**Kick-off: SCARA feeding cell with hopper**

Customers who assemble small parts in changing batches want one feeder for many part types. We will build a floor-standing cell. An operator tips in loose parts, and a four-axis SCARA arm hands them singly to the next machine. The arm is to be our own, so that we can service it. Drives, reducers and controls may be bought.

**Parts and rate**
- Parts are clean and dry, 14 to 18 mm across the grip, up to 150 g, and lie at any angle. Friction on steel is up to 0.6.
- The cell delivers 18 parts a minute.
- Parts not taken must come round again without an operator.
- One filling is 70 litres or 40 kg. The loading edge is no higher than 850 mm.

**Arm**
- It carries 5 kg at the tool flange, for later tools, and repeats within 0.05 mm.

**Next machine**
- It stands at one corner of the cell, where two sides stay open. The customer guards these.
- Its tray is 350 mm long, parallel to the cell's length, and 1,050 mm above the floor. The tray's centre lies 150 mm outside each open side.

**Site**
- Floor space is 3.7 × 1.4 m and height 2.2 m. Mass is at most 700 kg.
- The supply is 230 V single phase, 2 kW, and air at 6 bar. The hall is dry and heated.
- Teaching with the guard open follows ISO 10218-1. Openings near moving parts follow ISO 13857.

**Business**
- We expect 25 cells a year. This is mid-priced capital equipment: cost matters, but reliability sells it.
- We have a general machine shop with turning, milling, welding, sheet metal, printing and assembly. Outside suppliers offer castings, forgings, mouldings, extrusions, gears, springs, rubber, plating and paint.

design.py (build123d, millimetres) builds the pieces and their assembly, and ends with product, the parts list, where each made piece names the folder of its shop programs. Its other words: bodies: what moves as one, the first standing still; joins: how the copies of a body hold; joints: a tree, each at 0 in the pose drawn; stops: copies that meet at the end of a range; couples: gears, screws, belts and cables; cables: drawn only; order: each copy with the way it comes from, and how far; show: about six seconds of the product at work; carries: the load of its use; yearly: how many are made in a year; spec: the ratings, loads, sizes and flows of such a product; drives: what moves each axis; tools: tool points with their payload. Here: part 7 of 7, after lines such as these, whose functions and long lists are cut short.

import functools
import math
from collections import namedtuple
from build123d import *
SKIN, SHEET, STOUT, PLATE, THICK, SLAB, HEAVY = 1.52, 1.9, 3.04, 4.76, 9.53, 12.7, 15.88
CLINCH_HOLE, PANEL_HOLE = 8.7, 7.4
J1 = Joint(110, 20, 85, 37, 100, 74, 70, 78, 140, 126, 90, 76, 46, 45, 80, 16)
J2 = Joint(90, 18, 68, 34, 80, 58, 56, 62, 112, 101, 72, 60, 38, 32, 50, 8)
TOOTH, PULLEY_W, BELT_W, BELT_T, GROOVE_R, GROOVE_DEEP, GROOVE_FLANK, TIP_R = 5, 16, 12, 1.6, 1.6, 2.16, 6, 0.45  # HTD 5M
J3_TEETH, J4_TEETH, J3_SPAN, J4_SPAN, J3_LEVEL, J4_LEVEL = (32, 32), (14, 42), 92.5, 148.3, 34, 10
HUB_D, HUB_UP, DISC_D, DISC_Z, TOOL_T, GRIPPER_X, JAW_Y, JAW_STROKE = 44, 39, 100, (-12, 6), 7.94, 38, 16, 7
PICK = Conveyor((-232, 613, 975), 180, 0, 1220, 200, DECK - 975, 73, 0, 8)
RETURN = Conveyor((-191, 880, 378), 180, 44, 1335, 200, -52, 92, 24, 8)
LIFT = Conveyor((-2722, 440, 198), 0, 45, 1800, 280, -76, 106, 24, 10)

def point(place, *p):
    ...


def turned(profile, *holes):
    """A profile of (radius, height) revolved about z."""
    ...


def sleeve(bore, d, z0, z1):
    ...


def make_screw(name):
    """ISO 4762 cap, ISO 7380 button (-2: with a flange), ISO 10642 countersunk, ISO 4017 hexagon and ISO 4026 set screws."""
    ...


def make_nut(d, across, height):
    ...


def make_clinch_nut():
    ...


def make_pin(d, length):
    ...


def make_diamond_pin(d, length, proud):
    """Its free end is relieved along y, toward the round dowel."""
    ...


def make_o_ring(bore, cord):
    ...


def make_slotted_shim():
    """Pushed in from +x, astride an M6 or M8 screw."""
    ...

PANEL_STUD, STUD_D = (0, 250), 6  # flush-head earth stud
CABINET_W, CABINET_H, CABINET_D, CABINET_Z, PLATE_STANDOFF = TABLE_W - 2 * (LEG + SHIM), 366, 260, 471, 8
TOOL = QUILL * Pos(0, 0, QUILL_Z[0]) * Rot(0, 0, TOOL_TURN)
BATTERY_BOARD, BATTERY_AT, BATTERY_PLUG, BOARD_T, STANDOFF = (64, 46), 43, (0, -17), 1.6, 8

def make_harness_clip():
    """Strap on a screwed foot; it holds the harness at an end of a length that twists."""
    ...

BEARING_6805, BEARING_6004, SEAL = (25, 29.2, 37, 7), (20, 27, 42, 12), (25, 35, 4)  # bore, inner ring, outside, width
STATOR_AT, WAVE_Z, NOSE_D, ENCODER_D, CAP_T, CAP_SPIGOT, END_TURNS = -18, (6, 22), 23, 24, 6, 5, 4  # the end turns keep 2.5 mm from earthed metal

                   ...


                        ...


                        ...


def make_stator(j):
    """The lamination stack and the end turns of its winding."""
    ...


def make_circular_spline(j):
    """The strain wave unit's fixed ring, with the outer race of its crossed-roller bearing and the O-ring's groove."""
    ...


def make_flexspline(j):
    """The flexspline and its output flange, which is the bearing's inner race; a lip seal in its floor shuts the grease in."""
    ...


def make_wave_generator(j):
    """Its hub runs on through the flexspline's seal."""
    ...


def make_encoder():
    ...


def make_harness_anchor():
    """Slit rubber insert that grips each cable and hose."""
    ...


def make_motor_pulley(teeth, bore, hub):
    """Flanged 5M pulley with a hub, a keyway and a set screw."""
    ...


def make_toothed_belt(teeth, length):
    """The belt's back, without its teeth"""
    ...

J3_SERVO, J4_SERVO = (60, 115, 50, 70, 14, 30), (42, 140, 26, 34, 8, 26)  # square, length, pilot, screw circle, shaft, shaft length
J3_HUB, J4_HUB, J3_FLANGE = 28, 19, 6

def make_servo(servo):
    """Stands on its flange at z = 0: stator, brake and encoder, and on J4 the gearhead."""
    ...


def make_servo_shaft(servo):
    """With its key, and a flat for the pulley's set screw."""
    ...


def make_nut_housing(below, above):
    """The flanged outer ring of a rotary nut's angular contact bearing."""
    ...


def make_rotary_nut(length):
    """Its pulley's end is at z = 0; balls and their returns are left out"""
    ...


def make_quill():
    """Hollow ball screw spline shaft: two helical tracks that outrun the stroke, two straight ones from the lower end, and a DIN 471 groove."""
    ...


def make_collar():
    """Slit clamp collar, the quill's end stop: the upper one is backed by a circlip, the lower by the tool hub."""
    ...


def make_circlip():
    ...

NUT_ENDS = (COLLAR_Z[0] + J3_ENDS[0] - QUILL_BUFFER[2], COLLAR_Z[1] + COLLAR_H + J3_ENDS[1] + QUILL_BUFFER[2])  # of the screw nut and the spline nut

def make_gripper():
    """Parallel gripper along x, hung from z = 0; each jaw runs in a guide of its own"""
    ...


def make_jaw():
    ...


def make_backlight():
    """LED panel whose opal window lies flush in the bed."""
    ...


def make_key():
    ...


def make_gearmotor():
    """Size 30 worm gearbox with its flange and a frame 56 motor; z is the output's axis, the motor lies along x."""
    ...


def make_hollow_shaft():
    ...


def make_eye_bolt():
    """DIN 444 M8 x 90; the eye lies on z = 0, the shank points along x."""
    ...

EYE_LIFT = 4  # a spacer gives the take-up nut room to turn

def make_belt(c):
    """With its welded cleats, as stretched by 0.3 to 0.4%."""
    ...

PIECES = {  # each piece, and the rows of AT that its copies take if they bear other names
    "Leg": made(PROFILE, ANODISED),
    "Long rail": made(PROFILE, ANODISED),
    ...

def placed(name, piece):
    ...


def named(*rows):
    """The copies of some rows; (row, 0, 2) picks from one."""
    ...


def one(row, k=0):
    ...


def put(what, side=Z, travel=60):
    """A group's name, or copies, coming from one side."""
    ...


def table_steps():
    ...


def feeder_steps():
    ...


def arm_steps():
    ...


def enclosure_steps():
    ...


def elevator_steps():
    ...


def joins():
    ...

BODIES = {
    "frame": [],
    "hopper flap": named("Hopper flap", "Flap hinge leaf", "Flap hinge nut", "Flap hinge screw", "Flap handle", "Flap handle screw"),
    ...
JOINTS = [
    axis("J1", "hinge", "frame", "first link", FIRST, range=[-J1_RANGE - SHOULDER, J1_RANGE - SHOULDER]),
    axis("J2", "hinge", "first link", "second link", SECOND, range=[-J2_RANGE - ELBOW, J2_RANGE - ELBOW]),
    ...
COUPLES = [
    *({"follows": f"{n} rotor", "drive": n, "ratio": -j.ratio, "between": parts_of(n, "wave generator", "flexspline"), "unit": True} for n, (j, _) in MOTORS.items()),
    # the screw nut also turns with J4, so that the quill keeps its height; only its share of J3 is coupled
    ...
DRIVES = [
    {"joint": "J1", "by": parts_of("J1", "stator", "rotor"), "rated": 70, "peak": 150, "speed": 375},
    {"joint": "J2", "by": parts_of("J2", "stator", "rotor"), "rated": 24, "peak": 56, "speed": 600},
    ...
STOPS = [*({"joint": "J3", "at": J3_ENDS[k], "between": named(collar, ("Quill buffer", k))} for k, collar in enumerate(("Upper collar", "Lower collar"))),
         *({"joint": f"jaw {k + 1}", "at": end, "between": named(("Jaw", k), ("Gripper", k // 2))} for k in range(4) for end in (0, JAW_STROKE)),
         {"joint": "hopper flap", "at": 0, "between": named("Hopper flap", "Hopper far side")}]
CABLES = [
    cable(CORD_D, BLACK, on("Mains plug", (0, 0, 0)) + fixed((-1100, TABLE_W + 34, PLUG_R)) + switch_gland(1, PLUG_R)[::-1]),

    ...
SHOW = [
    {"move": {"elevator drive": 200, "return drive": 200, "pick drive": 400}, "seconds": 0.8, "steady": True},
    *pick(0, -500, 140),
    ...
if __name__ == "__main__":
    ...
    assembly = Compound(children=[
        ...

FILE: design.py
        *placed("J1 stator", make_stator(J1)),  # J1 stator
        *placed("J1 rotor", make_rotor(J1)),  # J1 rotor
        *placed("J1 circular spline", make_circular_spline(J1)),  # J1 circular spline
        *placed("J1 flexspline", make_flexspline(J1)),  # J1 flexspline
        *placed("J1 wave generator", make_wave_generator(J1)),  # J1 wave generator
        *placed("J1 O-ring", make_o_ring(J1.o_ring, 1.5)),  # J1 O-ring
        *placed("J2 stator", make_stator(J2)),  # J2 stator
        *placed("J2 rotor", make_rotor(J2)),  # J2 rotor
        *placed("J2 circular spline", make_circular_spline(J2)),  # J2 circular spline
        *placed("J2 flexspline", make_flexspline(J2)),  # J2 flexspline
        *placed("J2 wave generator", make_wave_generator(J2)),  # J2 wave generator
        *placed("J2 O-ring", make_o_ring(J2.o_ring, 1.5)),  # J2 O-ring
        *placed("Rotor bearing inner", make_inner_ring(BEARING_6805)),  # Rotor bearing inner
        *placed("Rotor bearing outer", make_outer_ring(BEARING_6805)),  # Rotor bearing outer
        *placed("Wave spring", sleeve(32, 36.6, 0, 1)),  # Wave spring
        *placed("Shaft seal", sleeve(SEAL[0], SEAL[1], 0, SEAL[2])),  # Shaft seal
        *placed("Encoder", make_encoder()),  # Encoder
        *placed("Encoder ring", sleeve(ENCODER_D, 34, 0, 10)),  # Encoder ring
        *placed("Harness anchor", make_harness_anchor()),  # Harness anchor
        *placed("Harness clip", make_harness_clip()),  # Harness clip
        *placed("J3 servo", make_servo(J3_SERVO)),  # J3 servo
        *placed("J3 servo shaft", make_servo_shaft(J3_SERVO)),  # J3 servo shaft
        *placed("J4 servo", make_servo(J4_SERVO)),  # J4 servo
        *placed("J4 servo shaft", make_servo_shaft(J4_SERVO)),  # J4 servo shaft
        *placed("J3 motor pulley", make_motor_pulley(J3_TEETH[0], J3_SERVO[4], J3_HUB)),  # J3 motor pulley
        *placed("J3 belt", make_toothed_belt(J3_TEETH, J3_SPAN)),  # J3 belt
        *placed("J4 motor pulley", make_motor_pulley(J4_TEETH[0], J4_SERVO[4], J4_HUB)),  # J4 motor pulley
        *placed("J4 belt", make_toothed_belt(J4_TEETH, J4_SPAN)),  # J4 belt
        *placed("Quill", make_quill()),  # Quill
        *placed("Screw nut", make_rotary_nut(NUT_ENDS[0] - J3_LEVEL - PULLEY_W + 2)),  # Screw nut
        *placed("Screw nut housing", make_nut_housing(THICK, 15)),  # Screw nut housing
        *placed("Spline nut", make_rotary_nut(J4_LEVEL + 2 - NUT_ENDS[1])),  # Spline nut
        *placed("Spline nut housing", make_nut_housing(20, 9)),  # Spline nut housing
        *placed("Collar", make_collar()),  # Collar
        *placed("Circlip", make_circlip()),  # Circlip
        *placed("Gripper", make_gripper()),  # Gripper
        *placed("Jaw", make_jaw()),  # Jaw
        *placed("Pick belt", make_belt(PICK)),  # Pick belt
        *placed("Return belt", make_belt(RETURN)),  # Return belt
        *placed("Elevator belt", make_belt(LIFT)),  # Elevator belt
        *placed("Backlight", make_backlight()),  # Backlight
        *placed("Roller bearing inner", make_inner_ring(BEARING_6004)),  # Roller bearing inner
        *placed("Roller bearing outer", make_outer_ring(BEARING_6004)),  # Roller bearing outer
        *placed("Pick gearmotor", make_gearmotor()),  # Pick gearmotor
        *placed("Pick hollow shaft", make_hollow_shaft()),  # Pick hollow shaft
        *placed("Incline gearmotor", make_gearmotor()),  # Incline gearmotor
        *placed("Incline hollow shaft", make_hollow_shaft()),  # Incline hollow shaft
        *placed("Key", make_key()),  # Key
        *placed("Eye bolt", make_eye_bolt()),  # Eye bolt
        *placed("Spacer", sleeve(8.4, 20, 0, EYE_LIFT)),  # Spacer
        *placed("Weld nut", make_nut(8, 14, 6.5)),  # Weld nut
        *placed("Clinch nut", make_clinch_nut()),  # Clinch nut
        *placed("Insert", sleeve(3, 4, -5.7, 0)),  # Insert
        *placed("Standoff", sleeve(3, 4.2, 0, STANDOFF)),  # Standoff
        *placed("Backplate standoff", sleeve(6, CLINCH_HOLE, 0, PLATE_STANDOFF)),  # Backplate standoff
        *placed("Earth stud", turned([(0, 0), (STUD_D / 2, 0), (STUD_D / 2, 9.4), (STUD_D / 2 - 0.6, 10), (0, 10)])),  # Earth stud
        *placed("Thin nut M16", make_nut(16, 24, 8)),  # Thin nut M16
        *placed("Nut M16", make_nut(16, 24, 14.8)),  # Nut M16
        *placed("Nut M8", make_nut(8, 13, 6.8)),  # Nut M8
        *placed("Nut M6", make_nut(6, 10, 5.2)),  # Nut M6
        *placed("Washer M6", sleeve(6.4, 18, 0, 1.6)),  # Washer M6
        *placed("Shim M6", sleeve(6.1, 12, 0, SKIN)),  # Shim M6
        *placed("Slotted shim", make_slotted_shim()),  # Slotted shim
        *placed("Washer M10", sleeve(10.5, 20, 0, 2)),  # Washer M10
        *placed("Dowel 6", make_pin(6, 16)),  # Dowel 6
        *placed("Dowel 4", make_pin(4, 12)),  # Dowel 4
        *placed("Base diamond pin", make_diamond_pin(6, 16, 6)),  # Base diamond pin
        *placed("Drive plate diamond pin", make_diamond_pin(4, 12, 6)),  # Drive plate diamond pin
        *placed("Hexagon bolt M10x30", make_screw("ISO4017 M10x30")),  # Hexagon bolt M10x30
        *placed("Hexagon bolt M8x70", make_screw("ISO4017 M8x70")),  # Hexagon bolt M8x70
        *placed("Flange screw M8x25", make_screw("ISO7380-2 M8x25")),  # Flange screw M8x25
        *placed("Button screw M8x30, thread lock", make_screw("ISO7380 M8x30")),  # Button screw M8x30, thread lock
        *placed("Cap screw M8x50", make_screw("ISO4762 M8x50")),  # Cap screw M8x50
        *placed("Countersunk screw M8x25", make_screw("ISO10642 M8x25")),  # Countersunk screw M8x25
        *placed("Countersunk screw M8x35", make_screw("ISO10642 M8x35")),  # Countersunk screw M8x35
        *placed("Button screw M6x12", make_screw("ISO7380 M6x12")),  # Button screw M6x12
        *placed("Button screw M6x16", make_screw("ISO7380 M6x16")),  # Button screw M6x16
        *placed("Button screw M6x10", make_screw("ISO7380 M6x10")),  # Button screw M6x10
        *placed("Button screw M6x8", make_screw("ISO7380 M6x8")),  # Button screw M6x8
        *placed("Cap screw M6x20, thread lock", make_screw("ISO4762 M6x20")),  # Cap screw M6x20, thread lock
        *placed("Cap screw M6x30, thread lock", make_screw("ISO4762 M6x30")),  # Cap screw M6x30, thread lock
        *placed("Cap screw M5x16, thread lock", make_screw("ISO4762 M5x16")),  # Cap screw M5x16, thread lock
        *placed("Cap screw M5x25, thread lock", make_screw("ISO4762 M5x25")),  # Cap screw M5x25, thread lock
        *placed("Cap screw M4x16, thread lock", make_screw("ISO4762 M4x16")),  # Cap screw M4x16, thread lock
        *placed("Cap screw M4x12, thread lock", make_screw("ISO4762 M4x12")),  # Cap screw M4x12, thread lock
        *placed("Cap screw M4x10, thread lock", make_screw("ISO4762 M4x10")),  # Cap screw M4x10, thread lock
        *placed("Button screw M4x8", make_screw("ISO7380 M4x8")),  # Button screw M4x8
        *placed("Button screw M4x6, nylon patch", make_screw("ISO7380 M4x6")),  # Button screw M4x6, nylon patch
        *placed("Cap screw M3x12, thread lock", make_screw("ISO4762 M3x12")),  # Cap screw M3x12, thread lock
        *placed("Cap screw M3x25, nylon patch", make_screw("ISO4762 M3x25")),  # Cap screw M3x25, nylon patch
        *placed("Button screw M3x8, thread lock", make_screw("ISO7380 M3x8")),  # Button screw M3x8, thread lock
        *placed("Button screw M3x8", make_screw("ISO7380 M3x8")),  # Button screw M3x8
        *placed("Button screw M3x10, thread lock", make_screw("ISO7380 M3x10")),  # Button screw M3x10, thread lock
        *placed("Button screw M3x6", make_screw("ISO7380 M3x6")),  # Button screw M3x6
        *placed("Set screw M4x6, thread lock", make_screw("ISO4026 M4x6")),  # Set screw M4x6, thread lock
        *placed("Set screw M6x10, thread lock", make_screw("ISO4026 M6x10")),  # Set screw M6x10, thread lock
    ])

product = {
    "name": "SCARA feeding cell with hopper",
    "yearly": 25,
    "pieces": {name: entry if "bought" in entry else {"folder": name.lower().replace(" ", "_").replace("-", "_"), **entry} for name, (_, entry) in PIECES.items()},
    "bodies": BODIES,
    "joins": joins(),
    "joints": JOINTS,
    "couples": COUPLES,
    "stops": STOPS,
    "drives": DRIVES,
    "tools": [{"on": one("Tool hub"), "at": point(TOOL, 0, 0, DISC_Z[0]), "payload_kg": 5}],  # the arm's rating; a gripper holds about 0.2 kg
    "carries": [{"on": named("Hopper back"), "newtons": 400}],  # 80 litres of parts; the belt bears a share of them
    "cables": CABLES,
    "order": table_steps() + feeder_steps() + arm_steps() + enclosure_steps() + elevator_steps() + put(named("Mains plug", "Air plug")),
    "show": SHOW,
    "spec": {"grams": 505000, "volts": 230, "watts": 2000},
}
